Machine builders who buy our cylinders now pipe and wire eight separate valves for each machine.
They want one pneumatic solenoid valve terminal that switches eight double-acting cylinders from one cable.

1. Eight 5/2 stations. Each returns to rest when its current goes off.
2. Working air 3 to 8 bar, filtered, without oil. A separate control-air line at the same pressure is available, with a G1/8 end.
3. Cylinders connect by 6 mm push-in tube with a 4 mm bore. The valve must not throttle more than that tube.
4. Supply hose G1/4 and two exhaust silencers G3/8, all at one end.
5. At most 170 mm long, 115 mm across tube fittings and cable connector, 100 mm off the panel, and 2 kg.
6. It mounts on existing panels, by four M4 screws from behind at 44 x 125 mm.
7. The cable ends in a 25-pin D-sub (IEC 60807): +24 V on pins 1 to 8, return on 24 and 25. At most 10 W with all stations held on.
8. Each way, a station switches within 40 ms at 6 bar.
9. A finger can switch any station without current and leave it on, with at most 25 N.
10. One lamp a station. A two-coil version will follow: keep a place at each station for a second lamp and a second hand control.
11. IP65 with the cable fitted; -5 to 50 °C; oil mist.
12. A fitter can change one station with hand tools.
13. 20,000 terminals a year, at a works cost of 160 euros or less.

We are a pneumatics maker with machining, press, plastics, plating, electronics and test departments. Regular suppliers cover castings, forgings, extrusions, sintered parts, rubber, springs and standard components.

## Design

**Fitting eight valves between the panel's screws**

1. *Pitch 14 mm.* The panel's screws are 125 mm apart and should enter the end plates, not the valves. Eight slices of 14 mm make 112 mm, which leaves each screw 6.5 mm outside the stack. At 16 mm the stack is 128 mm and covers the screws. At 12 mm, fittings 11.6 mm across stand 0.4 mm apart, and the wall beside a G1/8 thread falls from 2.1 to 1.1 mm. Two 20 mm plates bring the length to 152 mm.

2. *Slices that carry their own galleries.* The alternative is valves screwed to a common base. The slices already reach 89.7 mm off the panel, so a 20 mm base behind them makes 110 mm, against 100 allowed. Instead, windows through the bodies line up into supply, two exhausts, pilot supply and pilot exhaust.

3. *Hollow aluminium castings.* Bodies and plates drawn solid are about 640 cm³, or 1.7 kg in aluminium, which leaves too little for the rest. Zinc is about 2.5 times as heavy. Pressure die casting in A380 cores the windows and lightening pockets. The cost limit points the same way: at 160,000 bodies a year, a die saves milling them from bar.

**Moving a spool at 3 bar**

4. *Air moves the spool, and a small solenoid valve steers the air.* The spool travels 5 mm against seal drag that I estimate at 6 to 12 N. A coil in a 14 mm slice cannot pull that far within the power limit. The pilot armature moves only 0.3 mm.

5. *An air spring returns it.* Pilot air always presses on the 7.7 mm tail (46.6 mm²). The piston is 11 mm across (95 mm²). At 3 bar the drive is (95 - 46.6) x 0.3 = 14.5 N and the return 46.6 x 0.3 = 14 N. A coil spring that shares the force equally at 3 bar still returns with 14 N at 8 bar, where air gives 37 N.

6. *Rings stand still in the bore.* Rubber on the spool would rub over cast window edges, and a lapped metal spool needs grinding. So six nitrile O-rings, 7.5 x 1.5, are held apart by five moulded cages. The 10.4 mm bore and 7.7 mm lands leave 1.35 mm, a squeeze of 10%. Land edges are rounded R0.5. One ring shuts at 2.4 mm of stroke and the next opens at 2.6 mm, so the ports do not cross-connect.

**Pilot force within 10 W**

7. *High current to pull in, low current to hold.* The coil has 111 ohms. Put straight on 24 V it takes 24²/111 = 5.2 W, or 42 W for eight. A coil wound for the permitted 1.25 W pulls only about 1.4 N by estimate, against a spring of 1.1 to 1.2 N. The board therefore gives 128 mA (1.8 W) for 25 ms, for about 2.1 N, then holds at 50 mA: 0.05² x 111 = 0.28 W. The drivers that do this aren't on the model's board yet.

8. *Nozzle 0.7 mm.* Its rim is 1 mm across, or 1.1 mm where it bites into the pad, so 8 bar lifts the pad with less than 0.8 N. The 1.1 N spring keeps it shut.

9. *The pilot stands in a corner cut from the body.* Its contacts point straight at the electrical cover, so no wires are needed. Pilot air crosses from body to pilot between rubber beads under the front cover. The beads are 2.5 mm high in a 2 mm recess, a squeeze of 20%.

**Keeping 8 bar in and water out**

10. *One moulded bead at each joint.* It is 1.5 mm high in a groove 1.1 mm deep, so the metal faces close. If every cell inside the bead holds 8 bar, 2,290 mm² x 0.8 = 1.8 kN parts the stack. Three M4 tie bolts at 2.4 N m give about 3 kN each. Drawing them frees any slice.

11. *A plug-on electrical cover.* Two dowels stand 10.5 mm out of the plates, while the contacts enter their sockets only over the last 5.5 mm. The frame is therefore guided first. Foam gaskets, squeezed by about a third, seal the contacts, lid and plug.

12. *A membrane over each breather.* The room under the piston has to breathe, but an open 1.5 mm drilling would let in water and dust. An oil-repellent membrane vent, 10 mm across, covers its mouth, sunk below the face where fingers don't peel it. The body is solid round the drilling, because a lightening pocket there would open on the joint between slices, outside the gasket. Each stroke moves (95 - 46.6) x 5 = 242 mm³ of air through the membrane. At 3 bar the return, the weaker way, has 14 - 12 = 2 N to spare, which 0.4 bar of suction under the piston would use up. The membrane is therefore open over 5 mm, or 20 mm², and not only over the drilling's 1.8 mm².

**A finger on each valve**

13. *Slider over a sprung pin.* Pushed 3.6 mm, the slider's 25° ramp presses the pin down 1.1 mm. The first 0.3 mm closes a gap, the next 0.3 mm moves the armature, and a rubber tip takes up the rest. Past the crest the cam rises again, so the slider stays on.

14. *Places for the second coil.* The lid has a second lamp window at each station, closed by the same light guide. The front cover has a second bay, closed by a blank pad.

**How the pieces are made**

- Plates, bodies, frame: die-cast A380 with draft, then faced, bored or tapped as each needs. Bodies and plates go out for impregnation against porosity.
- Spool: turned 6061-T6, all lands in one chucking, anodised. Spool bush and override pin: turned brass.
- Core and armature: turned 430 stainless.
- Front cover and lid: moulded PA6-GF30. Cages, bobbin, jacket, pilot seat: PBT-GF30. Slider and pad: acetal. Light guides: polycarbonate.
- Yoke, contacts, gasket carrier: progressive dies.
- Gaskets, seat pads, pin tips: moulded nitrile, which stands oil mist. Flat foam gaskets: die-cut.
- Tie bolts: cold-headed, thread rolled, hardened. Springs: coiled from 304 stainless wire.
- Circuit board: FR4, with its parts placed and soldered.
- Bought: O-rings, lip seals, membrane vents, fittings, screws, dowels, plug, sockets, lamps, jack posts, D-sub gasket.

**Order of assembly**

1. Set contacts in the bobbin, wind, solder, add the yoke and overmould.
2. Press the core into the yoke until a gauge shows 0.3 mm of lift. Add spring, armature and seat.
3. Stack greased rings and cages in the body, press in the bush, and insert the spool.
4. Fit slider, pad, pin and gasket to the front cover.
5. Stand the pilot in its corner, screw the cover down, stick the membrane vent over the breather, add the fittings and test the slice.
6. Stack port plate, gaskets, slices and closing plate. Tighten the tie bolts and press in the dowels.
7. Lower the frame, with its board and gaskets, over the dowels. Fit the lid with its glued-in light guides, then screws and jack posts. Test for leaks.

**Check against the brief**

The model that follows doesn't yet have the stiffer armature spring that the closing paragraph calls for. Safety against knocks is therefore missed, and the spring must be in the model before release.

- Eight 5/2 stations: met by the layout. Return without current: it needs control air, and at 3 bar it isn't shown until the drag is measured.
- 3 to 8 bar: the stack's clamping is met, 9 kN against 1.8 kN. Tightness at 8 bar and movement at 3 bar are to be tested; 14 N against up to 12 N of drag is a thin margin, and if the drag proves higher, tail and piston need more area. For air without oil the seals are greased for life; how long the grease lasts is to be tested.
- Flow: to be tested. The tube has 12.6 mm². The tightest place is where port 4's drilling breaks into its pocket, about 16 mm² by estimate.
- Hoses, silencers, panel screws: met. The port plate has G1/4 for supply, G3/8 for both exhausts and G1/8 for control air; the M4 threads stand at 44 x 125 mm. Cable: the plug is there, but the board's tracks, which assign its pins, are still to be laid out.
- Size: met, 152 x 102.5 x 89.7 mm over collars, jack posts and slider ridges, against 170 x 115 x 100 mm.
- Mass: met, 1.84 kg against 2 kg, which leaves 160 g for the board's missing parts.
- Power: to be checked with the stiffer armature spring and the board's drivers, which have still to be designed. With the present spring, eight coils hold with 8 x 0.28 = 2.2 W, and the board adds about 0.9 W by estimate; the terminal is rated at 7.5 W. The other 4.4 W are room for the stiffer spring's holding current.
- Switching time: to be tested; I estimate 24 ms on and 32 ms back, without the membrane's resistance.
- Override: it latches; the force is to be tested, estimated at 14 N at 8 bar.
- Lamp: one stands on the board under each station's light guide; its tracks are still to be laid out with the others. Second places: met. The two-coil version still needs a new body, board and pin bore.
- IP65: to be tested. A membrane vent closes each breather against water and dust. Whether the spool still moves at 3 bar behind it, and switches within 40 ms at 6 bar, has to be tested, and so has the hold of the vent's glue against the pulses of air. The gaskets' tightness and the temperature range are also to be tested. The pilot exhaust, port 82/84, needs a G1/8 silencer too, which the brief doesn't list; left open, the port lets water and dust into the pilots, so the buyer has to be asked to fit one. Nitrile and the membrane stand oil mist; a foam that does must be chosen for the flat gaskets.
- Changing a station: met, but the panel screws, the cover and the tie bolts all have to be undone.
- Cost: not costed; it has to be worked out against the 160 euros before release. Cast bodies, standard O-rings and a board without wiring serve it.

One more trade-off and one hazard remain. Only 0.9 mm of casting lies between the ring bore and the gasket groove, which is why impregnation matters. A knock of about 12 g along the armature may open a nozzle at 8 bar, where the spring has only some 0.3 N to spare on a 2.6 gram armature. That could start a cylinder with someone's hand in its way, so the armature spring must be stiffer. Its force, the pull-in and holding currents to match, and a rubber tip on the override pin that still moves the armature fully, have to be worked out and then proved by override tests and by shock tests at 8 bar.

design.py (build123d, millimetres) builds the pieces and their assembly, and ends with product, the parts list, where each made piece names the folder of its shop programs. Its other words: bodies: what moves as one, the first standing still; joins: how the copies of a body hold; joints: a tree, each at 0 in the pose drawn; stops: copies that meet at the end of a range; followers: pushed along until they touch; springs: their two ends; order: each copy with the way it comes from, and how far; show: about six seconds of the product at work; bends: pressed aside as the other moves; yearly: how many are made in a year; spec: the ratings, loads, sizes and flows of such a product. Part 1 of 2:

FILE: design.py
"""Pneumatic valve terminal: eight 5/2 solenoid valve slices between two end plates, under a multi-pin electrical cover.
It lies on its back: x runs from the fittings to the lid, y along the stack, z from the back to the sliders."""

from math import cos, radians, sin, sqrt, tan

from build123d import *


# Stack
STATIONS, PITCH = 8, 14
PLATE, HEIGHT, CROWN, EDGE_R = 20, 59, 1.2, 0.8
DEPTH = 88  # from the back to the flat fronts of the plates
STACK = STATIONS * PITCH
LENGTH = STACK + 2 * PLATE
STATION_Y = [(n + 0.5) * PITCH - STACK / 2 for n in range(STATIONS)]
TIE_X, TIE_IN = 4.3, 5
TIES = [(TIE_X, DEPTH - TIE_IN), (TIE_X, TIE_IN), (54.5, 35)]  # x, z
TIE_HEAD = (7, 4, 3)  # across, high, key
TIE_L, TIE_ROLLED, TIE_SLOT = 130, 12, 4.3
STACK_BEAD, STACK_GROOVE, BEAD_R = (1, 1.5), (1.6, 1.1), 0.4  # the moulded gasket's bead and its groove, wide and high
LEAD_IN, LEAD_ANGLE = 0.25, 30  # at the mouth of each bore that a seal enters
LEAD_L = LEAD_IN / tan(radians(LEAD_ANGLE))
STOCK, CAST_FILLET = 0.6, 0.6  # on cast faces that are milled, and in the floors of pockets

# Threads as major diameter, pitch, tap drill: ISO metric and ISO 228 pipe threads
M25, M3, M4 = (2.5, 0.45, 2.05), (3, 0.5, 2.5), (4, 0.7, 3.3)
M25_CLEAR, M3_CLEAR, M4_CLEAR, M4_CORED = 2.7, 3.2, 4.5, 5.3
PIPES = {"G1/8": (9.73, 0.907, 8.8), "G1/4": (13.16, 1.337, 11.8), "G3/8": (16.66, 1.337, 15.25)}
G18, G14, G38 = PIPES.values()

# Valve body; windows are x from, x to, z from, z to
BODY_H, BODY_BACK, BODY_TOP = 58.6, 0.2, 77
NOTCH, LEDGE = 41, 41  # x and z of the corner that takes the pilot valve
CHAMBER_MID, CHAMBER_PITCH, CHAMBER_END, POCKET_DEEP = 41.5, 9, 31, 12.3
LAND = 1.8  # from a window's edge to the middle of the gasket's bead
CHAMBER_Z = {port: CHAMBER_MID + n * CHAMBER_PITCH for n, port in enumerate((3, 2, 1, 4, 5), -2)}
CHAMBER_FROM = {3: 9, 2: 9, 1: 11.5, 4: 9, 5: 13}  # galleries 1 and 5 keep clear of the ports' drillings
CHAMBER = {port: (CHAMBER_FROM[port], CHAMBER_END, z - CHAMBER_PITCH / 2 + LAND, z + CHAMBER_PITCH / 2 - LAND) for port, z in CHAMBER_Z.items()}
SEAL_Z = [CHAMBER_MID + (n - 2.5) * CHAMBER_PITCH for n in range(6)]  # the middles of the webs
PILOT_SUPPLY, PILOT_EXHAUST = (14, 48, 5, 14.6), (NOTCH, 48, 18.2, 35.5)  # galleries 12/14 and 82/84
CHANNEL, CHANNEL_DEEP = (CHAMBER_END + 2 * LAND, NOTCH - 2 * LAND, 10, 72), 7.5  # leads pilot air to the front
GALLERIES = [CHAMBER[3], CHAMBER[1], CHAMBER[5], PILOT_SUPPLY, PILOT_EXHAUST]
LIGHTENING = [(2.2, 10, 10, 17), (2.2, 5.4, 19, 26), (2.2, 5.4, 40, 48), (52.8, 56.8, 2.5, 30)]
PORT_ROWS, PORT_THREAD, PORT_DEEP = 22, 8.5, 11  # G1/8 working ports, ISO 228
PORT_Z = (DEPTH + PORT_ROWS) / 2, (DEPTH - PORT_ROWS) / 2  # ports 4 and 2
FEED, FEED_D, FEED_DEEP = (36, -2.3), 1.4, 7  # drilling from the channel to the front cover
FOOT_D, FOOT_DEEP, KEY_X = 8, 0.6, 8.5  # the coil stands in a spot face on the ledge, and a peg this far from it keys it
VENT_D, VENT_DEEP, VENT_RING, VENT_GLAND = 4.3, 7, (4, 1), 5.8  # takes the core's foot

# Spool: its lands run in six O-rings, which stand still between cages in the bore; O-rings are given as bore and cord
SPOOL, BORE, PISTON_BORE, GUIDE_BORE, STROKE = (22, 0.2), 10.4, 11, 7.8, 5
SPOOL_RING, SPOOL_D, STEM = (7.5, 1.5), 7.7, 4  # rings of 60 Shore A, squeezed by 0.15 and greased
LAP, LAND_R = 2.5, 0.5  # a land ends this far past the ring that it shuts; its rounded edge enters one ring before the next opens
CAGE_BORE, CAGE_RING, CAGE_LIP, CAGE_WINDOW, CAGE_PLAY = 8, 0.8, (0.25, 0.15), 5.2, 0.1  # the lips keep an open ring in its place
CAGE_L, CAGE_CHAMFER = CHAMBER_PITCH - SPOOL_RING[1], 0.3
BUSH_L, BUSH_TIGHT, BUSH_CHAMFER = 2.5, 0.04, 0.2  # the bush is pressed in onto the last ring
BORE_FLOOR, BUSH_Z = SEAL_Z[0] - SPOOL_RING[1] / 2, SEAL_Z[-1] + SPOOL_RING[1] / 2
PISTON_FLOOR = BUSH_Z + BUSH_L
PISTON_L, PISTON_PLAY, PISTON_GROOVE, LIP_SEAL = 4, 0.3, 2.4, (8, 2.2)  # the lip seal's bore and height
BREATHER, BREATHER_D, BREATHER_DEEP = (0, PISTON_FLOOR + 0.8), 1.5, 17.5  # y, z; vents the room under the piston
MEMBRANE, MEMBRANE_OPEN, MEMBRANE_SINK = (10, 0.3), 5, 0.5  # the vent over the breather's mouth, wide and thick; its open middle; the depth of its spot face
SPOOL_Z, SPOOL_STOP = PISTON_FLOOR + 0.5 + STROKE, 4.8  # the piston's underside at rest; the spot face that stops the tail
LANDS = [(PILOT_SUPPLY[3], SEAL_Z[1] + LAP), (SEAL_Z[2] - LAP + STROKE, SEAL_Z[3] + LAP), (SEAL_Z[4] - LAP + STROKE, SPOOL_Z)]  # at rest

# Front cover, measured up from its underside
COVER_W, COVER_L, COVER_T = 13.8, 58, DEPTH - BODY_TOP
COVER_SCREWS, HEAD_BORE, HEAD_SEAT = [(8.9, -4), (38.5, 4)], 5.3, 9.4
COVER_HEAD, HEAD_OPENING = (4.5, 1.85), 2.4
COVER_SCREW_L, COVER_THREAD = 16, 7.5
SLIT_Y, SLIT_W, SLIT_L = 0.6, 1, 11.7
PAD_BAY, SLIDER_BAY, BAY_FLOOR = (23.7, 34.1), (43.9, 54.4), 7.6
RAIL_W, RAIL_RIB, RAIL_BED, RAIL_TOP = 7.8, 0.8, 9.1, 10.5
RAIL_NECK, RAIL_LIP, CLIP_PLAY, COVER_WEB = 6.8, 8.5, 0.12, 1.6
COVER_POCKETS = {-1: [(12, 21.7, 8.4), (23.2, 33.7, 6), (35.4, 42, 8.2), (43.6, 56.3, 6)],
                 1: [(8.2, 21.7, 8.4), (23.2, 35.4, 6), (41.6, 46.6, 6), (52.8, 56.3, 6)]}  # x from, x to, roof
COVER_FLOOR, COVER_RELIEF = 3.9, 0.3  # under the pockets; over the pilot valve, which only the gasket presses on
PEG, PEG_D, PEG_H = (55.7, 0), 2, 1.8  # lines the pilot valve up with the cover

# Cover gasket: rubber beads bonded round a steel carrier; pilot air runs between them, over the carrier
COVER_BEAD, COVER_ROOM, COVER_PLAY, CARRIER_T = (0.9, 2.5), 2, 0.2, 0.4  # the bead wide and high, and its recess
DUCT_Y, DUCT_R, OUTLET, AIR_HOLE = (-3.5, -1.1, 1.3), 0.8, (46, 2.4), 1.2
PARTITION = [(43.4, DUCT_Y[1]), (45.4, 0.9), (47.7, 0.9), (48.9, -0.3)]  # the beads' middle lines
FEED_DUCT = [(34.7, DUCT_Y[0]), (34.7, DUCT_Y[1]), *PARTITION, (48.9, -1.5), (46.9, DUCT_Y[0])]
PISTON_DUCT = [(SPOOL[0], DUCT_Y[1]), *PARTITION, (52.1, -0.3), (52.1, 4.3), (45.4, 4.3), (42.4, DUCT_Y[2]), (SPOOL[0], DUCT_Y[2])]
DAM_X = NOTCH - 1.4, NOTCH + 1.1  # under the carrier, a bead on each side of the joint between body and pilot valve

# Manual override
SLIDER_W, SLIDER_L, PIN, SLIDER_HOLE = 9.8, 6.9, (49.8, 2), 1.8
RIDGE_L, RIDGE_H, GROOVE_L, GROOVE_DEEP, DIMPLE_D = 1.5, 0.5, 0.8, 0.4, 2.8
SLIDER_TRAVEL = SLIDER_BAY[1] - SLIDER_BAY[0] - SLIDER_L
ROOF, RAMP, CAM_W, DETENT, PIN_TRAVEL = RAIL_TOP + 0.2, 25, 1.8, 0.25, 1.1  # the cam under the slider
PIN_TIP, PIN_DOME, PIN_COLLAR, PIN_STEM, PIN_STEM_L = 2, 1.8, (3.35, 0.6), 1.9, 5.7
PIN_BORE, PIN_BORE_TOP, PIN_HOLE, PIN_RING = 3.6, 6.8, 2.2, (2, 1)  # the greased ring of 60 Shore A lies at the bore's end and seals on the tip
PIN_TOP = ROOF + PIN_DOME - sqrt(PIN_DOME ** 2 - SLIDER_HOLE ** 2 / 4)  # the dome sits in the slider's hole, and so holds it at off
CREST = SLIDER_HOLE / 2 + (ROOF - PIN_TOP + PIN_TRAVEL) / tan(radians(RAMP)), PIN_TOP - PIN_TRAVEL
BUFFER, BUFFER_SHANK, BUFFER_HOLE = (1.4, 2), (1.1, 2), 1.15  # a rubber tip takes what the pin travels beyond the armature's lift
PIN_SPRING = (3.1, 0.4, 5)  # springs as outside diameter, wire, fitted length
SMALL_GROOVE = 1.3  # for O-rings of 1 mm cord

# Pilot valve, measured up from the yoke's underside
PILOT = (47.5, -0.5)
VOLTS, COIL_OHMS, HOLD_AMPS = 24, 111, 0.05  # the board holds the current at this once the armature has pulled in
YOKE_T, YOKE_BACK, YOKE_BEND, YOKE_WINDOW, YOKE_WINDOW_H = 1.5, 7.8, 1, 5.4, 6
COIL_Z, COIL_L, COIL_D, TUBE_D, GUIDE_D = 4, 16, 11.2, 6.8, 5.2
YOKE_L = COIL_Z + COIL_L + 1 + YOKE_T
BOBBIN_TOP, SPIGOT_D, CHAMBER_D, SKIN = YOKE_L + 4, 8.3, 8.6, 1
BOBBIN_RING, BOBBIN_GLAND = (8, 1.5), (10.5, 2.4)  # the ring lies round the bobbin's plain spigot, in a counterbore of the seat
CONTACT, CONTACT_ROOT, CONTACT_PITCH, CONTACT_FROM, CONTACT_TO = 0.6, 1.4, 2.54, 3.8, 20  # square pins for a 2.54 mm socket
CONTACT_Z, LEAD_D, LEAD_X = COIL_Z - 0.8 - CONTACT, 0.4, 5  # a wall parts the contacts from the winding, whose leads pass it in notches
CORE_D, CORE_L, CORE_RING, CORE_RING_Z = GUIDE_D - 0.06, 12.7, (3.6, 1), 8
CORE_KNURL, YOKE_HOLE, CORE_FOOT = (4.55, -0.5, YOKE_T + 0.6), 4.5, (4.1, 4.6)  # the core is pressed into the yoke until a gauge shows the lift
CORE_HOLE, CORE_SEAT_L = 1.6, 2.5
ARMATURE_D, ARMATURE_L, ARMATURE_FLANGE, ARMATURE_FLAT, LIFT = 5, 18.5, (8.2, 1), (1.8, 15.5), 0.3
ARMATURE_SPRING, SPRING_SEAT, POLE_CHAMFER = (7, 0.45, 4), (6, 0.8), 0.3
PILOT_Z = LEDGE + 0.5 + SKIN
ARMATURE_Z = PILOT_Z + CORE_L + LIFT
PAD_D, PAD_L, PAD_TIE = 2.3, 1.6, 1.6  # both pads are moulded into the armature as one, flush with its ends
ORIFICE, SEAT_D, SEAT_BITE, SEAT_WALL = 0.7, 1, 0.06, 2  # the seats' rims press into the pads; the core's pushes the poles apart again
PILOT_BLOCK = (NOTCH + 0.15 - PILOT[0], BODY_H - PILOT[0], -COVER_W / 2 - PILOT[1], COVER_W / 2 - PILOT[1])
SEAT_L = BODY_TOP - PILOT_Z - YOKE_L - SKIN

# End plates
LIP, LIP_STEP, SLOT_X, SLOT_W, SLOT_L = 2, 0.4, (26.7, 38.8), 3, 3.1
SLOT_H = 7  # the two slots in each plate's front open into the pocket under them
HEAD_NOTCH, HEAD_NOTCH_DEEP = 8.4, 9.5
DEEP, MIDDLE, SHALLOW, GALLERY_DEEP = 17, 14, 11, 6.3  # depths of the pockets that follow
PLATE_POCKETS = {DEEP: [(2.5, 9.7, 9.7, 17), (2.5, 9.7, 66, 78), (11, 43, 76.5, 82), (51.7, 56.8, 19.5, 30.5), (NOTCH, 56.5, 39.5, 75)],
                 MIDDLE: [(2, 5.6, 19, 64)], SHALLOW: [(45, 56.5, 78.5, 85.2), (51.7, 56.8, 7.5, 25)]}
CLOSING_POCKETS = {DEEP: [*[(CHAMBER_FROM[3], *span[1:]) for span in CHAMBER.values()], PILOT_EXHAUST, (12.8, 31, 66, 74.3), (PILOT_SUPPLY[0], 41, *PILOT_SUPPLY[2:])],
                   MIDDLE: [(CHANNEL[0] - 0.4, CHANNEL[1] + 0.4, 17, CHANNEL[3])], SHALLOW: [(43, *PILOT_SUPPLY[1:])]}
PORT_POCKETS = {DEEP: [], MIDDLE: [(14, 26, CHAMBER[2][2], 33.2), (14, 26, 49.8, CHAMBER[4][3]), (CHANNEL[0] - 0.2, CHANNEL[1] + 0.2, 18, CHANNEL[3]), (*PILOT_EXHAUST[:3], 22.3)],
                SHALLOW: [(30.5, *PILOT_SUPPLY[1:]), PILOT_EXHAUST], GALLERY_DEEP: [*GALLERIES[:3], (PILOT_SUPPLY[0], 28.5, PILOT_SUPPLY[2], 7.4)]}
OUTER_POCKETS = {8.5: [(14, 28.5, 1.8, 5.3), *[(*x, *z) for x in ((7.6, 12), (28, 32.2)) for z in ((25, 34), (49, 58))]],
                 13: [(46.5, 50.3, 10, 16.2)], 16.2: [(3, 9.6, 36, 47), (30.4, 38.5, 36.5, 47), (31.8, 38.5, 60, 74)]}  # between the ports, by the level of their floors
PORTS_X, PORTS_PITCH = 20, 24.5  # leaves room for a spanner between the fittings
PORTS = {"1": (G14, PORTS_X, CHAMBER_MID, 12.5), "3": (G38, PORTS_X, CHAMBER_MID - PORTS_PITCH, 12.5), "5": (G38, PORTS_X, CHAMBER_MID + PORTS_PITCH, 12.5),
         "12/14": (G18, 39, 9.8, 8.5), "82/84": (G18, 44, 29, 8.5)}  # ISO 228 thread, x, z, thread depth
MAIN_PORT_DEEP = 15
MOUNT_X, MOUNT_Y, MOUNT_THREAD, TIE_THREAD = (10, 54), 6.5, 9.2, 9.5  # M4 threads for the machine's screws and for the tie bolts

# Electrical cover, measured along the stack, toward the front, and up from the plates
FRAME_H, LID_H, LID_SEAT, LID_NOTCH = 12.6, 10.8, 7.2, (9, 10.5)
LID_SCREW_Y, LID_SCREW_IN, LID_HEAD = 70.7, 6, (7, 3.1)
LID_SCREWS = [(side * LID_SCREW_Y, z) for side in (-1, 1) for z in (LID_SCREW_IN, DEPTH - LID_SCREW_IN)]
LID_SCREW_L, LID_THREAD, LID_FLOAT = 30, 11.5, 5.5  # the screws' holes take up the stack's length
DOWELS, DOWEL, DOWEL_IN = [(side * LID_SCREW_Y, 16) for side in (-1, 1)], (3, 16), 5.5  # ISO 2338; they guide the frame before the contacts enter
DOWEL_HOLE, DOWEL_SLOT = 3.2, 1.2
TRAY, TRAY_FLOOR, REBATE = (-65, 65, 3.6, DEPTH - 3.6), 2.8, 2
LID_GASKET, LID_ROOM, CONTACT_GASKET, CONTACT_ROOM = 2, 1.35, 3, 2  # closed-cell foam, free and squeezed
CONTACT_RECESS = CONTACT_ROOM - (HEIGHT - BODY_H)
END_POCKETS, LID_POCKETS = ([(way * LID_SCREW_Y - 2.6, way * LID_SCREW_Y + 2.6, end, DEPTH - end) for way in (-1, 1)] for end in (10.2, 12.5))
LID_CORNERS = [(x - 3.6, x + 3.6, DEPTH - 14, TRAY[3] + 0.4) for x in (-61.6, 61.6)]
LID_WALL, SLOPE_FROM, SLOPE = 2.2, 3.7, 58
STRIP, STRIP_PROUD = (-12.4, -2), 0.2  # down the slope from its upper edge
WINDOW_Z, WINDOW = (DEPTH - 4.3, DEPTH - 6.9), (6.2, 1.3)
GUIDE_FOOT, GUIDE_BASE, GUIDE_PLAY = (-3.9, 3.9, -1.7, 0.65), 2, 0.1  # a light guide's foot about its window's middle; the gap for its glue
SOCKET_Z = PILOT_Z + CONTACT_Z + CONTACT / 2
SOCKETS = [(y + PILOT[1], SOCKET_Z) for y in STATION_Y]
SOCKET_H, SOCKET_MOUTH, CONTACT_GASKET_W, CONTACT_WINDOW = 8.5, 1.9, 8, (5.6, 3)
BOARD, BOARD_T, BOARD_Z, LEAD_HOLE = (-58, 58, 16, DEPTH - 4.2), 1.6, 11.5, 1
LAMP, LAMPS = (1.6, 0.8, 0.6), [(y, BOARD[3] - 0.9) for y in STATION_Y]  # each under the light guide in its station's first window
BOARD_SCREWS, BOARD_THREAD, BOSS_D = [(side * 3 * PITCH, z) for side in (-1, 1) for z in (24, 74)], 5.5, 7
DSUB_Z, DSUB_PITCH, DSUB_ROWS, DSUB_POSTS, DSUB_SHELL = 28, 2.77, 2.84, 47.04, (39.8, 9.2)  # 25-pin D-sub, IEC 60807
DSUB_PINS = [((n - 6) * DSUB_PITCH, DSUB_ROWS / 2) for n in range(13)] + [((n - 5.5) * DSUB_PITCH, -DSUB_ROWS / 2) for n in range(12)]
DSUB_BODY, DSUB_SHELL_H = (-26.5, 26.5, -6.25, 6.25), 6
POSTS = [(way * DSUB_POSTS / 2, DSUB_Z) for way in (-1, 1)]
POST_HEX, POST_H, POST_L, POST_BOSS = 4.75, 4, 6, 4.8  # each post clamps a boss of the lid onto the plug's flange
DSUB_GASKET, DSUB_ROOM, DSUB_PLAY = 1.5, 1, 0.3  # between the plug's flange and the lid, free and squeezed
DSUB_H, DSUB_WELL = FRAME_H + LID_H - LID_WALL - DSUB_ROOM - BOARD_Z - BOARD_T, 0.9

# Push-in fitting for 6 mm tube, measured out from the port's face
FITTING_D, FITTING_BODY, FITTING_NECK, COLLAR_Z = 11.6, (2.9, 12.2), (9.8, 14.3), (15.1, 17)
FITTING_IN, TUBE, TUBE_IN, SLEEVE_D, BEAD = 5.5, 6, 17, 8, (8.7, 11.8)  # the collar's sleeve is captive by its bead

UP, DOWN = (Align.CENTER, Align.CENTER, Align.MIN), (Align.CENTER, Align.CENTER, Align.MAX)


def rectangles(spans, radius=1.5):
    with BuildSketch() as sketch:
        for x0, x1, y0, y1 in spans:
            with Locations(((x0 + x1) / 2, (y0 + y1) / 2)):
                RectangleRounded(x1 - x0, y1 - y0, min(radius, 0.45 * (x1 - x0), 0.45 * (y1 - y0)))
    return sketch.sketch


def circles(places, d):
    with BuildSketch() as sketch, Locations(*places):
        Circle(d / 2)
    return sketch.sketch


def windows(places, size, radius):
    with BuildSketch() as sketch, Locations(*places):
        RectangleRounded(*size, radius)
    return sketch.sketch


def grown(span, by):
    return span[0] - by, span[1] + by, span[2] - by, span[3] + by


def drafted(sketch, start, end, angle=2, plane=Plane.XY, radius=0):
    """Prisms between two levels over a plane that narrow toward the second by the draft angle, and may be rounded there."""
    with BuildPart() as straight:
        extrude(sketch, end - start, dir=(0, 0, 1))
    way = 1 if end > start else -1
    prisms = [one.draft(one.faces() - one.faces().filter_by(Plane.XY), Plane.XY, way * angle) for one in straight.solids()]
    if radius:
        prisms = [one.fillet(radius, one.faces().sort_by(Axis.Z)[::way][-1].edges()) for one in prisms]
    return plane.offset(start) * Part(prisms)


def across(sketch, start, end, angle=2, radius=0):
    """The same along the stack, from a sketch in x and z."""
    return drafted(sketch, -start, -end, angle, Plane.XZ, radius)


def pockets(spans, start, end):
    """Cores blind pockets along the stack out of a casting."""
    add(across(rectangles(spans), start, end, radius=CAST_FILLET), mode=Mode.SUBTRACT)


def turned(*outline):
    with BuildPart() as part:
        with BuildSketch(Plane.XZ):
            Polygon(*outline, align=None)
        revolve()
    return part.part


def holes(places, d, depth, out=(0, 0, 1)):
    with Locations(*[Plane(place, z_dir=out) for place in places]):
        Cylinder(d / 2, depth, align=DOWN, mode=Mode.SUBTRACT)


def tapped(places, thread, depth, out=(0, 0, 1), drilled=None):
    holes(places, thread[0], depth, out)
    holes(places, thread[2], drilled or depth + 3 * thread[1], out)


def ring_grooves(levels, ring, width):
    with Locations(*[(0, 0, z) for z in levels]):
        add(turned((ring[0] / 2, -width / 2), (ring[0] / 2 + 2, -width / 2), (ring[0] / 2 + 2, width / 2), (ring[0] / 2, width / 2)), mode=Mode.SUBTRACT)


def lead_in(place, d, out=(0, 0, 1)):
    with Locations(Plane(place, z_dir=out)):
        Cone(d / 2, d / 2 + LEAD_IN, LEAD_L, align=DOWN, mode=Mode.SUBTRACT)


def polygon(corners):
    with BuildSketch() as sketch:
        Polygon(*corners, align=None)
    return sketch.sketch


def rounded(cells, radius, grow=0):
    """The outline of cells that adjoin."""
    with BuildSketch() as outline:
        add(cells)
        fillet(outline.vertices(), radius)
        if grow:
            offset(amount=grow)
    return outline.sketch


def beads(cells, radius, width):
    """Strips along the edges of cells that adjoin."""
    with BuildSketch() as strips:
        add(rounded(cells, radius, width / 2))
        add([rounded(cell, radius, -width / 2) for cell in cells], mode=Mode.SUBTRACT)
    return strips.sketch


def stack_beads(width):
    """The stack gasket rings each of the spool's five chambers, the pilot exhaust, and the pilot supply with its channel."""
    left, right, (x0, x1, z0, z1), (x2, x3, _, top) = CHAMBER_FROM[3] - LAND, CHAMBER_END + LAND, grown(PILOT_SUPPLY, LAND), grown(CHANNEL, LAND)
    spans = [(left, right, low, high) for low, high in zip(SEAL_Z, SEAL_Z[1:])] + [grown(PILOT_EXHAUST, LAND)]
    cells = [[(a, c), (b, c), (b, d), (a, d)] for a, b, c, d in spans] + [[(x0, z0), (x1, z0), (x1, z1), (x3, z1), (x3, top), (x2, top), (x2, SEAL_Z[0]), (x0, SEAL_Z[0])]]
    return beads([polygon(cell) for cell in cells], 2, width)


def gasket_groove(face):
    return across(stack_beads(STACK_GROOVE[0]), face, face + STACK_GROOVE[1], 5)


def body_casting():
    face = -PITCH / 2
    with BuildSketch() as outline:
        Polygon((-STOCK, BODY_BACK), (BODY_H, BODY_BACK), (BODY_H, LEDGE), (NOTCH, LEDGE), (NOTCH, BODY_TOP + STOCK), (-STOCK, BODY_TOP + STOCK), align=None)
        fillet(outline.vertices(), EDGE_R)
    with BuildSketch() as tie_slot, Locations((0, TIE_IN)):
        SlotCenterToCenter(2 * TIE_X, TIE_SLOT)
    with BuildPart() as body:
        add(across(outline.sketch, face, PITCH / 2 + STOCK, 1))
        add([across(rectangles(GALLERIES + LIGHTENING) + circles(TIES[2:], M4_CORED), face, PITCH), across(tie_slot.sketch, face, PITCH, -2)], mode=Mode.SUBTRACT)
        pockets([CHAMBER[2], CHAMBER[4]], face, face + POCKET_DEEP)
        pockets([CHANNEL], face, face + CHANNEL_DEEP)
        add(gasket_groove(face), mode=Mode.SUBTRACT)
    return body.part


def make_valve_body():
    with BuildPart() as body:
        add(body_casting())
        Box(HEIGHT, PITCH, BODY_TOP, align=(Align.MIN, Align.CENTER, Align.MIN), mode=Mode.INTERSECT)
        for d, floor in ((PISTON_BORE, PISTON_FLOOR + LEAD_L), (BORE, BORE_FLOOR), (GUIDE_BORE, PILOT_SUPPLY[3] - 1), (GUIDE_BORE - 0.2, SPOOL_STOP)):
            holes([(*SPOOL, BODY_TOP)], d, BODY_TOP - floor)
        lead_in((*SPOOL, BODY_TOP), PISTON_BORE)
        lead_in((*SPOOL, PISTON_FLOOR + LEAD_L), BORE)
        for d, depth in ((MEMBRANE[0] + 0.4, MEMBRANE_SINK), (MEMBRANE_OPEN, MEMBRANE_SINK + 1), (BREATHER_D, BREATHER_DEEP)):
            holes([(0, *BREATHER)], d, depth, (-1, 0, 0))
        tapped([(0, 0, z) for z in PORT_Z], G18, PORT_THREAD, (-1, 0, 0), PORT_DEEP)
        tapped([(*place, BODY_TOP) for place in COVER_SCREWS], M25, COVER_THREAD)
        holes([(*FEED, BODY_TOP)], FEED_D, FEED_DEEP)
        for d, depth in ((FOOT_D + 0.1, FOOT_DEEP), (VENT_GLAND, FOOT_DEEP + SMALL_GROOVE), (VENT_D, VENT_DEEP)):
            holes([(*PILOT, LEDGE)], d, depth)
        holes([(PILOT[0] + KEY_X, PILOT[1], LEDGE)], PEG_D + 0.1, PEG_H)
    return body.part


def make_stack_gasket():
    with BuildPart() as gasket:
        extrude(stack_beads(STACK_BEAD[0]), STACK_BEAD[1] / 2, both=True)
        fillet(gasket.faces().filter_by(Plane.XY).edges(), BEAD_R)
    return gasket.part


def make_spool():
    land, stem, piston = SPOOL_D / 2, STEM / 2, (PISTON_BORE - PISTON_PLAY) / 2
    tail, top, nose = SPOOL_STOP + STROKE, SPOOL_Z + PISTON_L, BODY_TOP + COVER_ROOM
    lands = [point for low, high in LANDS for point in ((stem, low), (land, low), (land, high), (stem, high))]
    with BuildPart() as spool:
        add(turned((0, tail), (stem, tail), *lands[:-1], (piston, SPOOL_Z), (piston, top), (stem, top), (stem, nose), (0, nose)))
        fillet(spool.edges().filter_by(GeomType.CIRCLE).group_by(SortBy.RADIUS)[1].sort_by(Axis.Z)[:-1], LAND_R)
        ring_grooves([SPOOL_Z + PISTON_L / 2], LIP_SEAL, PISTON_GROOVE)
    return spool.part


def make_seal_cage():
    bore, rim, end = CAGE_BORE / 2, (BORE - CAGE_PLAY) / 2, CAGE_L / 2
    half = [(bore, end + CAGE_LIP[1]), (bore + CAGE_LIP[0], end), (rim - CAGE_CHAMFER, end), (rim, end - CAGE_CHAMFER)]
    with BuildPart() as cage:
        add(turned(*half, *[(r, -z) for r, z in reversed(half)]))
        with PolarLocations(0, 4):
            Box(BORE, CAGE_WINDOW, CAGE_L - 2 * CAGE_RING, align=(Align.MIN, Align.CENTER, Align.CENTER), mode=Mode.SUBTRACT)
    return cage.part


def make_spool_bush():
    with BuildPart() as bush:
        Cylinder((BORE + BUSH_TIGHT) / 2, BUSH_L, align=UP)
        chamfer(bush.edges().group_by(Axis.Z)[0], BUSH_CHAMFER)
        holes([(0, 0, BUSH_L)], GUIDE_BORE, BUSH_L)
    return bush.part


def crown(width):
    """The section of a slice's front, in y and z."""
    with BuildSketch() as section:
        with BuildLine():
            Polyline((-PITCH / 2, COVER_T), (-PITCH / 2, 0), (PITCH / 2, 0), (PITCH / 2, COVER_T))
            ThreePointArc((-PITCH / 2, COVER_T), (0, COVER_T + CROWN), (PITCH / 2, COVER_T))
        make_face()
        Rectangle(width, 4 * COVER_T, mode=Mode.INTERSECT)
    return section.sketch


def ducts():
    """From the feed to the pilot's nozzle, and from the pilot's chamber to the piston."""
    return [polygon(FEED_DUCT), polygon(PISTON_DUCT) + circles([SPOOL], PISTON_BORE + 2 * LEAD_IN + COVER_BEAD[0])]


def make_front_cover():
    with BuildSketch() as side:
        add(rectangles([(0, COVER_L, -2, COVER_T + 4)]))
        add(rectangles([(*bay, BAY_FLOOR, 2 * COVER_T) for bay in (PAD_BAY, SLIDER_BAY)], 0.1), mode=Mode.SUBTRACT)
        with Locations((0, COVER_T - TIE_IN)):
            SlotCenterToCenter(2 * TIE_X, TIE_SLOT, mode=Mode.SUBTRACT)
    with BuildSketch(Plane.YZ) as rail:
        Polygon((0, BAY_FLOOR - 1), (RAIL_NECK / 2, BAY_FLOOR - 1), (RAIL_NECK / 2, RAIL_LIP), (RAIL_W / 2, RAIL_LIP), (RAIL_W / 2, RAIL_TOP - 0.5),
                (RAIL_W / 2 - 0.3, RAIL_TOP), (RAIL_W / 2 - RAIL_RIB, RAIL_TOP), (RAIL_W / 2 - RAIL_RIB, RAIL_BED), (0, RAIL_BED), align=None)
        mirror(about=Plane.YZ)
    with BuildPart() as cover:
        add([across(side.sketch, 0, way * PITCH, 0.5) for way in (-1, 1)])
        add(extrude(Plane.YZ * crown(COVER_W), COVER_L, mode=Mode.PRIVATE), mode=Mode.INTERSECT)
        extrude(Pos(PAD_BAY[0] - 1) * rail.sketch, SLIDER_BAY[1] - PAD_BAY[0] + 2)
        for way, spans in COVER_POCKETS.items():
            add(across(rectangles([(x0, x1, COVER_FLOOR, roof) for x0, x1, roof in spans], 0.8), way * COVER_W / 2, way * COVER_WEB / 2, 1), mode=Mode.SUBTRACT)
        holes([(*place, COVER_T) for place in COVER_SCREWS], M25_CLEAR, COVER_T)
        for x, y in COVER_SCREWS:
            add([drafted(circles([(x, y)], HEAD_BORE), COVER_T + CROWN, HEAD_SEAT, 1)], mode=Mode.SUBTRACT)
            with Locations((x, y * COVER_W / 2 / abs(y), HEAD_SEAT)):
                Box(HEAD_OPENING, HEAD_OPENING, COVER_T, align=UP, mode=Mode.SUBTRACT)  # the counterbore opens to the side
        add(drafted(rectangles([(-1, SLIT_L, SLIT_Y - SLIT_W / 2, SLIT_Y + SLIT_W / 2)], 0.2), COVER_T + CROWN, HEAD_SEAT, 0.5), mode=Mode.SUBTRACT)
        holes([(*PIN, 0)], PIN_BORE, PIN_BORE_TOP, (0, 0, -1))
        holes([(*PIN, 0)], PIN_HOLE, RAIL_BED, (0, 0, -1))
        holes([(*PEG, 0)], PEG_D + 0.2, PEG_H + 0.4, (0, 0, -1))
        with Locations((NOTCH, 0)):
            Box(COVER_L, PITCH, COVER_RELIEF, align=(Align.MIN, Align.CENTER, Align.MIN), mode=Mode.SUBTRACT)
        extrude(rounded(ducts(), DUCT_R, COVER_BEAD[0] / 2 + COVER_PLAY), COVER_ROOM, mode=Mode.SUBTRACT)
        with Locations((SPOOL[0], 0)):  # beside the piston the recess runs out, where its wall would be a feather edge
            Box(0.75 * PISTON_BORE, PITCH, COVER_ROOM, align=UP, mode=Mode.SUBTRACT)
        lead_in((*PIN, COVER_ROOM), PIN_BORE, (0, 0, -1))
    return cover.part


def make_gasket_carrier():
    with BuildPart() as carrier:
        with BuildSketch():
            add(rounded(ducts(), DUCT_R))
            add([circles([SPOOL], STEM + 2), circles([PIN], PIN_BORE), circles([FEED, PILOT, OUTLET], AIR_HOLE)], mode=Mode.SUBTRACT)
        extrude(amount=CARRIER_T / 2, both=True)
    return carrier.part


def make_cover_gasket():
    wide, high = COVER_BEAD
    with BuildPart() as gasket:
        extrude(beads(ducts(), DUCT_R, wide), high / 2, both=True)
        with Locations(*[(x, DUCT_Y[1]) for x in DAM_X]):
            Box(wide, DUCT_Y[2] - DUCT_Y[0], high / 2, align=DOWN)
        add(make_gasket_carrier(), mode=Mode.SUBTRACT)
    return gasket.part


def clip_section():
    """Slider and blank pad in y and z: a crowned roof on two legs whose barbs snap under the rail's lips."""
    inside, barb, foot = RAIL_W / 2 + CLIP_PLAY, RAIL_NECK / 2 + CLIP_PLAY, BAY_FLOOR + 0.2
    with BuildSketch() as section:
        add(crown(SLIDER_W))
        Polygon((0, 0), (PITCH, 0), (PITCH, foot), (inside, foot), (barb, RAIL_LIP - 0.3), (barb, RAIL_LIP - 0.03), (inside, RAIL_LIP - 0.03), (inside, ROOF), (0, ROOF),
                align=None, mode=Mode.SUBTRACT)
        split(bisect_by=Plane.YZ)
        mirror(about=Plane.YZ)
    return section.sketch


def make_slider():
    ahead, top = SLIDER_BAY[1] - PIN[0], COVER_T + CROWN
    with BuildPart() as slider:
        add([drafted(clip_section(), CREST[0], end, 0.5, Plane.YZ) for end in (ahead - SLIDER_L, ahead)])
        with BuildSketch(Plane.YZ.offset(ahead - RIDGE_L)):  # thumb ridge
            with Locations((0, RIDGE_H)):
                add(crown(SLIDER_W - 0.2))
            Rectangle(PITCH, 2 * COVER_T, mode=Mode.SUBTRACT)
        extrude(amount=RIDGE_L)
        with BuildSketch(Plane.YZ.offset(ahead - RIDGE_L - GROOVE_L)):  # groove before it
            add(crown(PITCH))
            with Locations((0, -GROOVE_DEEP)):
                add(crown(PITCH), mode=Mode.SUBTRACT)
        extrude(amount=GROOVE_L, mode=Mode.SUBTRACT)
        with BuildSketch(Plane.XZ.offset(-PIN[1])):  # the ramp falls to a crest and rises a little behind it
            Polygon((SLIDER_HOLE / 2, ROOF), CREST, (ahead, CREST[1] + DETENT), (ahead, COVER_T), (CREST[0], COVER_T), align=None)
        extrude(amount=CAM_W / 2, both=True)
        with Locations((0, PIN[1], top)):
            CounterSinkHole(SLIDER_HOLE / 2, DIMPLE_D / 2, COVER_T - RAIL_BED + CROWN, 70)
    return slider.part


def make_blank_pad():
    with BuildPart() as pad:
        add([drafted(clip_section(), 0, way * (PAD_BAY[1] - PAD_BAY[0] - 0.2) / 2, 0.5, Plane.YZ) for way in (-1, 1)])
    return pad.part


def make_override_pin():
    tip, top = PIN_TIP / 2, PIN_TOP - PIN_SPRING[2]
    with BuildPart() as pin:
        with BuildSketch(Plane.XZ):
            with BuildLine():
                side = Polyline((0, top), (0, 0), (tip, 0), (tip, top - PIN_DOME + sqrt(PIN_DOME ** 2 - tip ** 2)))
                RadiusArc(side @ 1, side @ 0, -PIN_DOME)
            make_face()
        revolve()
        Cylinder(PIN_COLLAR[0] / 2, PIN_COLLAR[1], align=UP)
        Cylinder(PIN_STEM / 2, PIN_STEM_L, align=DOWN)
        holes([(0, 0, -PIN_STEM_L)], BUFFER_HOLE, BUFFER_SHANK[1] + 0.3, (0, 0, -1))
    return pin.part


def make_pin_buffer():
    with BuildPart() as buffer:
        Cylinder(BUFFER[0] / 2, BUFFER[1], align=DOWN)
        fillet(buffer.edges().group_by(Axis.Z)[0], 0.2)
        Cylinder(BUFFER_SHANK[0] / 2, BUFFER_SHANK[1], align=UP)
    return buffer.part


def make_spring(outside, wire, length):
    return turned((outside / 2 - wire, 0), (outside / 2, 0), (outside / 2, length), (outside / 2 - wire, length))


def make_contact():
    with BuildPart() as contact:
        with BuildSketch():
            root, tip = CONTACT_FROM + 2.8, CONTACT_TO - 0.6
            Polygon((CONTACT_FROM, 0), (CONTACT_FROM, CONTACT_ROOT / 2), (root, CONTACT_ROOT / 2), (root + 0.4, CONTACT / 2), (tip, CONTACT / 2), (CONTACT_TO, 0.15), (CONTACT_TO, 0), align=None)
            mirror(about=Plane.XZ)
        extrude(amount=CONTACT)
    return contact.part


CONTACTS = [Pos(0, way * CONTACT_PITCH / 2, CONTACT_Z) for way in (-1, 1)]


def make_bobbin():
    bore, tube, flange, head = GUIDE_D / 2, TUBE_D / 2, COIL_D / 2, SPIGOT_D / 2
    with BuildPart() as bobbin:
        add(turned((bore, YOKE_T), (flange, YOKE_T), (flange, COIL_Z), (tube, COIL_Z), (tube, COIL_Z + COIL_L), (flange, COIL_Z + COIL_L), (flange, YOKE_L - YOKE_T),
                   (tube, YOKE_L - YOKE_T), (tube, YOKE_L), (head, YOKE_L), (head, BOBBIN_TOP - LEAD_L), (head - LEAD_IN, BOBBIN_TOP), (bore, BOBBIN_TOP)))
        with Locations((tube, 0, YOKE_T)):  # lug with a slot for each contact
            Box(YOKE_BACK - YOKE_BEND - tube, YOKE_WINDOW, COIL_Z - YOKE_T, align=(Align.MIN, Align.CENTER, Align.MIN))
        for place in CONTACTS:
            with Locations(place * Pos(CONTACT_FROM)):
                Box(YOKE_BACK, CONTACT_ROOT, CONTACT, align=(Align.MIN, Align.CENTER, Align.MIN), mode=Mode.SUBTRACT)
            with Locations(place * Pos(LEAD_X - LEAD_D / 2)):
                Box(YOKE_BACK, 2 * LEAD_D, COIL_Z - CONTACT_Z, align=(Align.MIN, Align.CENTER, Align.MIN), mode=Mode.SUBTRACT)
        lead_in((0, 0, BOBBIN_TOP), GUIDE_D)
    return bobbin.part


def make_coil():
    with BuildPart() as coil:
        add(turned((TUBE_D / 2, COIL_Z), (COIL_D / 2, COIL_Z), (COIL_D / 2, COIL_Z + COIL_L), (TUBE_D / 2, COIL_Z + COIL_L)))
        with Locations(*[place * Pos(LEAD_X, 0, CONTACT) for place in CONTACTS]):
            Box(LEAD_D, LEAD_D, COIL_Z - CONTACT_Z - CONTACT, align=UP)
    return coil.part


def make_yoke():
    with BuildPart() as yoke:
        with BuildSketch(Plane.XZ):
            add(rectangles([(-2 * COIL_D, YOKE_BACK + YOKE_T, 0, YOKE_L)], YOKE_BEND + YOKE_T))
            add(rectangles([(-3 * COIL_D, YOKE_BACK, YOKE_T, YOKE_L - YOKE_T)], YOKE_BEND), mode=Mode.SUBTRACT)
        extrude(amount=COIL_D / 2, both=True)
        split(bisect_by=Plane.YZ.offset(-COIL_D / 2))
        holes([(0, 0, YOKE_T)], YOKE_HOLE, YOKE_T)
        with BuildSketch(Plane.XY.offset(YOKE_L)), Locations((-COIL_D / 2, 0)):  # fork round the bobbin's neck
            SlotCenterToCenter(COIL_D, TUBE_D)
        extrude(amount=-YOKE_T, mode=Mode.SUBTRACT)
        with Locations((COIL_D / 2, 0, 0)):  # window for the contacts
            Box(YOKE_BACK, YOKE_WINDOW, YOKE_WINDOW_H, align=(Align.MIN, Align.CENTER, Align.MIN), mode=Mode.SUBTRACT)
    return yoke.part


def coil_insert():
    with BuildPart() as insert:
        add([make_bobbin(), make_coil(), make_yoke(), *[place * make_contact() for place in CONTACTS]])
    return insert.part


def jacket_block():
    with BuildPart() as block:
        outline = rectangles([(*PILOT_BLOCK[2:], -SKIN, YOKE_L + SKIN)], 0.6)
        add([drafted(outline, 0, end, 0.5, Plane.YZ) for end in PILOT_BLOCK[:2]])
    return block.part


def make_coil_jacket():
    with BuildPart() as jacket:
        add(jacket_block())
        add(drafted(circles([(0, 0)], FOOT_D), -SKIN / 2, LEDGE - FOOT_DEEP - PILOT_Z, 0.5))
        add(drafted(circles([(KEY_X, 0)], PEG_D), -SKIN / 2, LEDGE - PEG_H + 0.3 - PILOT_Z, 0.5))
        add(coil_insert(), mode=Mode.SUBTRACT)
        holes([(0, 0, BOBBIN_TOP)], GUIDE_D, BOBBIN_TOP - YOKE_T)
        holes([(0, 0, YOKE_T)], YOKE_HOLE, YOKE_T)
        holes([(0, 0, 0)], YOKE_HOLE + 0.3, CORE_FOOT[1])
    return jacket.part


def make_core():
    (knurl, low, high), (foot, long) = CORE_KNURL, CORE_FOOT
    with BuildPart() as core:
        add(turned((0, -long), (foot / 2 - LEAD_IN, -long), (foot / 2, LEAD_L - long), (foot / 2, low), (knurl / 2, low), (knurl / 2, high), (CORE_D / 2, high),
                   (CORE_D / 2, CORE_L), (SEAT_D / 2, CORE_L), (SEAT_D / 2, CORE_L + SEAT_BITE), (0, CORE_L + SEAT_BITE)))
        ring_grooves([CORE_RING_Z], CORE_RING, SMALL_GROOVE)
        holes([(0, 0, CORE_L + SEAT_BITE)], ORIFICE, CORE_SEAT_L + SEAT_BITE)
        holes([(0, 0, CORE_L - CORE_SEAT_L)], CORE_HOLE, 2 * CORE_L)
    return core.part


def make_armature():
    with BuildPart() as armature:
        Cylinder(ARMATURE_D / 2, ARMATURE_L, align=UP)
        chamfer(armature.edges().group_by(Axis.Z)[0], POLE_CHAMFER)
        with Locations((0, 0, ARMATURE_L)):
            Cylinder(ARMATURE_FLANGE[0] / 2, ARMATURE_FLANGE[1], align=DOWN)
            Cylinder(SPRING_SEAT[0] / 2, ARMATURE_FLANGE[1] + SPRING_SEAT[1], align=DOWN)
        with Locations((ARMATURE_FLAT[0], 0, 0)):  # lets air pass to the core
            Box(ARMATURE_D, ARMATURE_D, ARMATURE_FLAT[1], align=(Align.MIN, Align.CENTER, Align.MIN), mode=Mode.SUBTRACT)
        add(make_seat_pad(), mode=Mode.SUBTRACT)
    return armature.part


def make_seat_pad():
    with BuildPart() as pad:
        Cylinder(PAD_TIE / 2, ARMATURE_L, align=UP)
        with Locations((0, 0, 0), (0, 0, ARMATURE_L - PAD_L)):
            Cylinder(PAD_D / 2, PAD_L, align=UP)
    return pad.part


def make_pilot_seat():
    tip = ARMATURE_Z + ARMATURE_L - SEAT_BITE - BODY_TOP
    with BuildPart() as seat:
        add(drafted(rectangles([grown(PILOT_BLOCK, -0.05)], 1.2), -SEAT_L, 0, 0.5))
        add(drafted(circles([(0, 0)], CHAMBER_D + 0.1), -SEAT_L, -SEAT_WALL, 0.5), mode=Mode.SUBTRACT)
        holes([(0, 0, -SEAT_L)], *BOBBIN_GLAND, (0, 0, -1))
        lead_in((0, 0, -SEAT_L), BOBBIN_GLAND[0], (0, 0, -1))
        add(drafted(rectangles([(BOBBIN_GLAND[0] / 2 + 1.4, *grown(PILOT_BLOCK, -1.7)[1:])], 0.8), -SEAT_L, -SEAT_WALL, 1), mode=Mode.SUBTRACT)
        add(turned((0, tip), (SEAT_D / 2, tip), (1.5, -SEAT_WALL), (0, -SEAT_WALL)))
        holes([(0, 0, 0)], ORIFICE, -tip)
        holes([(0, 0, 0), (OUTLET[0] - PILOT[0], OUTLET[1] - PILOT[1], 0)], AIR_HOLE, SEAT_WALL)
        holes([(PIN[0] - PILOT[0], PIN[1] - PILOT[1], 0)], PIN_HOLE, SEAT_WALL)
        add(drafted(circles([(PEG[0] - PILOT[0], PEG[1] - PILOT[1])], PEG_D), 0, PEG_H, 1))
    return seat.part


def front_slots(out):
    return across(rectangles([(x - SLOT_W / 2, x + SLOT_W / 2, DEPTH - SLOT_H, DEPTH + LIP) for x in SLOT_X], 0.5), -out * STOCK, out * SLOT_L)


def plate_casting(out, cored):
    """An end plate with its inner face at y = 0 and its outer face toward out; the face toward +y has milling stock."""
    inner, outer = (0, PLATE + STOCK) if out > 0 else (STOCK, -PLATE)
    with BuildPart() as plate:
        add(across(rectangles([(0, HEIGHT + STOCK, -STOCK, DEPTH)], EDGE_R), out * LIP, outer, 1))
        add(across(rectangles([(0, HEIGHT + STOCK, -STOCK, DEPTH - LIP_STEP)], EDGE_R), out * LIP, inner, 1))
        for depth, spans in cored.items():
            pockets(spans + PLATE_POCKETS.get(depth, []), inner, out * depth)
        add(front_slots(out), mode=Mode.SUBTRACT)
    return plate.part


def lid_threads(out):
    return [(HEIGHT, y - out * STACK / 2, z) for y, z in LID_SCREWS if y * out > 0]


def dowel_seats(out):
    return [(HEIGHT, y - out * STACK / 2, z) for y, z in DOWELS if y * out > 0]


def mounting_threads(out):
    return [(x, out * MOUNT_Y, 0) for x in MOUNT_X]


def plate_machining(out):
    with Locations((0, out * PLATE / 2, 0)):
        Box(HEIGHT, PLATE, DEPTH, align=(Align.MIN, Align.CENTER, Align.MIN), mode=Mode.INTERSECT)
    tapped(lid_threads(out), M4, LID_THREAD, (1, 0, 0))
    holes(dowel_seats(out), DOWEL[0], DOWEL_IN, (1, 0, 0))
    holes(dowel_seats(out), DOWEL[0] - 0.2, DOWEL_IN + 1, (1, 0, 0))
    tapped(mounting_threads(out), M4, MOUNT_THREAD, (0, 0, -1))


def port_plate_casting():
    with BuildPart() as plate:
        add(plate_casting(1, PORT_POCKETS))
        add(across(circles(TIES, M4_CORED), PLATE + STOCK, TIE_THREAD), mode=Mode.SUBTRACT)
        for floor, spans in OUTER_POCKETS.items():
            pockets(spans, PLATE + STOCK, floor)
        add(gasket_groove(0), mode=Mode.SUBTRACT)
    return plate.part


def make_port_plate():
    with BuildPart() as plate:
        add(port_plate_casting())
        plate_machining(1)
        for thread, x, z, depth in PORTS.values():
            tapped([(x, PLATE, z)], thread, depth, (0, 1, 0), MAIN_PORT_DEEP)
        tapped([(x, 0, z) for x, z in TIES], M4, TIE_THREAD, (0, -1, 0))
    return plate.part


def closing_plate_casting():
    (x0, z0), (x1, z1), (x2, z2) = TIES
    half = HEAD_NOTCH - x0
    notches = [(-PLATE, x0 + half, z0 - half, z0 + PLATE), (-PLATE, x1 + half, z1 - PLATE, z1 + half), (x2 - half, x2 + PLATE, z2 - half, z2 + half)]
    with BuildPart() as plate:
        add(plate_casting(-1, CLOSING_POCKETS))
        add(across(circles(TIES, M4_CORED), STOCK, HEAD_NOTCH_DEEP - PLATE), mode=Mode.SUBTRACT)
        add(across(rectangles(notches, 2), -PLATE, HEAD_NOTCH_DEEP - PLATE, 1.5), mode=Mode.SUBTRACT)
    return plate.part


def make_closing_plate():
    with BuildPart() as plate:
        add(closing_plate_casting())
        plate_machining(-1)
    return plate.part

def scalloped_outline():
    with BuildSketch() as outline:
        with BuildLine():
            Polyline((STACK / 2, DEPTH), (LENGTH / 2, DEPTH), (LENGTH / 2, BODY_BACK), (-LENGTH / 2, BODY_BACK), (-LENGTH / 2, DEPTH), (-STACK / 2, DEPTH))
            for y in STATION_Y:
                ThreePointArc((y - PITCH / 2, DEPTH), (y, DEPTH + CROWN), (y + PITCH / 2, DEPTH))
        make_face()
        fillet([v for v in outline.vertices() if abs(v.X) > STACK / 2 + 1], EDGE_R)
    return outline.sketch


def contact_gasket_outline(play=0):
    return rectangles([grown((-STACK / 2, STACK / 2, SOCKET_Z - CONTACT_GASKET_W / 2, SOCKET_Z + CONTACT_GASKET_W / 2), play)])


def contact_windows():
    return windows(SOCKETS, CONTACT_WINDOW, 1)


def frame_casting():
    with BuildPart() as frame:
        add(drafted(scalloped_outline(), FRAME_H, 0, 1))
        add(drafted(rectangles([TRAY, *END_POCKETS], 3), FRAME_H, TRAY_FLOOR, radius=2 * CAST_FILLET), mode=Mode.SUBTRACT)
        add(drafted(rectangles([grown(TRAY, REBATE)], 3 + REBATE), FRAME_H, FRAME_H - LID_ROOM, 5), mode=Mode.SUBTRACT)
        add(drafted(circles(BOARD_SCREWS, BOSS_D), TRAY_FLOOR, BOARD_Z))
        add([drafted(contact_windows(), TRAY_FLOOR, 0, 5), drafted(circles(LID_SCREWS, M4_CORED), FRAME_H, 0)], mode=Mode.SUBTRACT)
        add(drafted(contact_gasket_outline(0.4), 0, CONTACT_RECESS, 5), mode=Mode.SUBTRACT)
    return frame.part


def make_cover_frame():
    with BuildPart() as frame:
        add(frame_casting())
        tapped([(*place, BOARD_Z) for place in BOARD_SCREWS], M3, BOARD_THREAD)
        with BuildSketch():
            add([circles(LID_SCREWS, LID_FLOAT), circles(DOWELS[1:], DOWEL_HOLE)])
            with Locations(DOWELS[0]):
                SlotCenterToCenter(DOWEL_SLOT, DOWEL_HOLE)
        extrude(amount=FRAME_H, mode=Mode.SUBTRACT)
    return frame.part


def make_contact_gasket():
    with BuildPart() as gasket:
        with BuildSketch():
            add(contact_gasket_outline())
            add(contact_windows(), mode=Mode.SUBTRACT)
        extrude(amount=CONTACT_GASKET / 2, both=True)
    return gasket.part


def make_lid_gasket():
    with BuildPart() as gasket:
        with BuildSketch():
            add(rectangles([grown(TRAY, REBATE - 0.25)], 2.75 + REBATE))
            add(rectangles([TRAY], 3), mode=Mode.SUBTRACT)
        extrude(amount=LID_GASKET / 2, both=True)
    return gasket.part


def slope(inward=0):
    """The plane of the lid's sloping front, which carries the lamp windows."""
    return Plane((0, DEPTH + CROWN, SLOPE_FROM), x_dir=(1, 0, 0), z_dir=(0, cos(radians(SLOPE)), sin(radians(SLOPE)))).offset(-inward)


def dsub_outline(grow=0):
    with BuildSketch() as outline:
        Trapezoid(DSUB_SHELL[0] + 0.8, DSUB_SHELL[1], 80, rotation=180)
        fillet(outline.vertices(), 2.6)
        if grow:
            offset(amount=grow)
    return outline.sketch


def lid_hollow():
    with BuildPart() as hollow:
        add(drafted(rectangles([grown(TRAY, 0.3)], 3), 0, LID_H - LID_WALL, 1))
        split(bisect_by=slope(LID_WALL), keep=Keep.BOTTOM)
        add(drafted(rectangles(LID_POCKETS + LID_CORNERS, 2), 0, LID_H - LID_WALL, 1))
        add(drafted(rectangles(END_POCKETS, 1) + circles(LID_SCREWS, LID_FLOAT + 0.4), 0, LID_SEAT - LID_WALL, 1))
        add(drafted(circles(POSTS, POST_BOSS), LID_H - LID_WALL, LID_H - LID_WALL - DSUB_ROOM, 1), mode=Mode.SUBTRACT)
    return hollow.part


def make_lid():
    with BuildPart() as bevel:
        add(drafted(rectangles([(-STACK / 2, STACK / 2, DEPTH / 2, 2 * DEPTH)]), LID_H, 0, 1))
        split(bisect_by=slope())
        extrude(slope() * rectangles([(0.5 - STACK / 2, STACK / 2 - 0.5, *STRIP)], 0.5), STRIP_PROUD, taper=40, mode=Mode.SUBTRACT)
    with BuildSketch() as corners, Locations((0, DEPTH / 2)), GridLocations(LENGTH, DEPTH, 2, 2):
        RectangleRounded(2 * LID_NOTCH[0], 2 * LID_NOTCH[1], 2)
    with BuildPart() as lid:
        add(drafted(scalloped_outline(), 0, LID_H, 1))
        add([drafted(corners.sketch, LID_H, LID_SEAT, 1), bevel.part], mode=Mode.SUBTRACT)
        fillet([edge for edge in lid.faces().sort_by(Axis.Z)[-1].edges() if abs(edge.center().X) > STACK / 2 + 1 or edge.center().Y < 1], 0.6)
        add(lid_hollow(), mode=Mode.SUBTRACT)
        with BuildSketch(), Locations(*LID_SCREWS):
            SlotOverall(LID_FLOAT, M4_CLEAR)
        extrude(amount=LID_SEAT, mode=Mode.SUBTRACT)
        extrude(windows([(y, z) for y in STATION_Y for z in WINDOW_Z], WINDOW, 0.2), LID_H, mode=Mode.SUBTRACT)
        add(drafted(rectangles([grown(DSUB_BODY, 2)], 2).moved(Pos(0, DSUB_Z)), LID_H, LID_H - DSUB_WELL, 5), mode=Mode.SUBTRACT)
        extrude(Pos(0, DSUB_Z) * dsub_outline(DSUB_PLAY), LID_H, mode=Mode.SUBTRACT)
        holes([(*place, LID_H) for place in POSTS], M3_CLEAR, LID_WALL + DSUB_ROOM)
    return lid.part


def make_light_guide():
    """It stands in the first row's window, which is lit; a copy further up the slope shuts the second coil's window."""
    with BuildPart() as guide:
        add(drafted(Pos(0, WINDOW_Z[0]) * rectangles([GUIDE_FOOT], 0.3), GUIDE_BASE, LID_H, 0.5))
        split(bisect_by=slope(LID_WALL), keep=Keep.BOTTOM)
        add(drafted(windows([(0, WINDOW_Z[0])], [size - 2 * GUIDE_PLAY for size in WINDOW], 0.2), GUIDE_BASE + 1, LID_H, 0.5))
        split(bisect_by=slope(-STRIP_PROUD), keep=Keep.BOTTOM)
    return guide.part
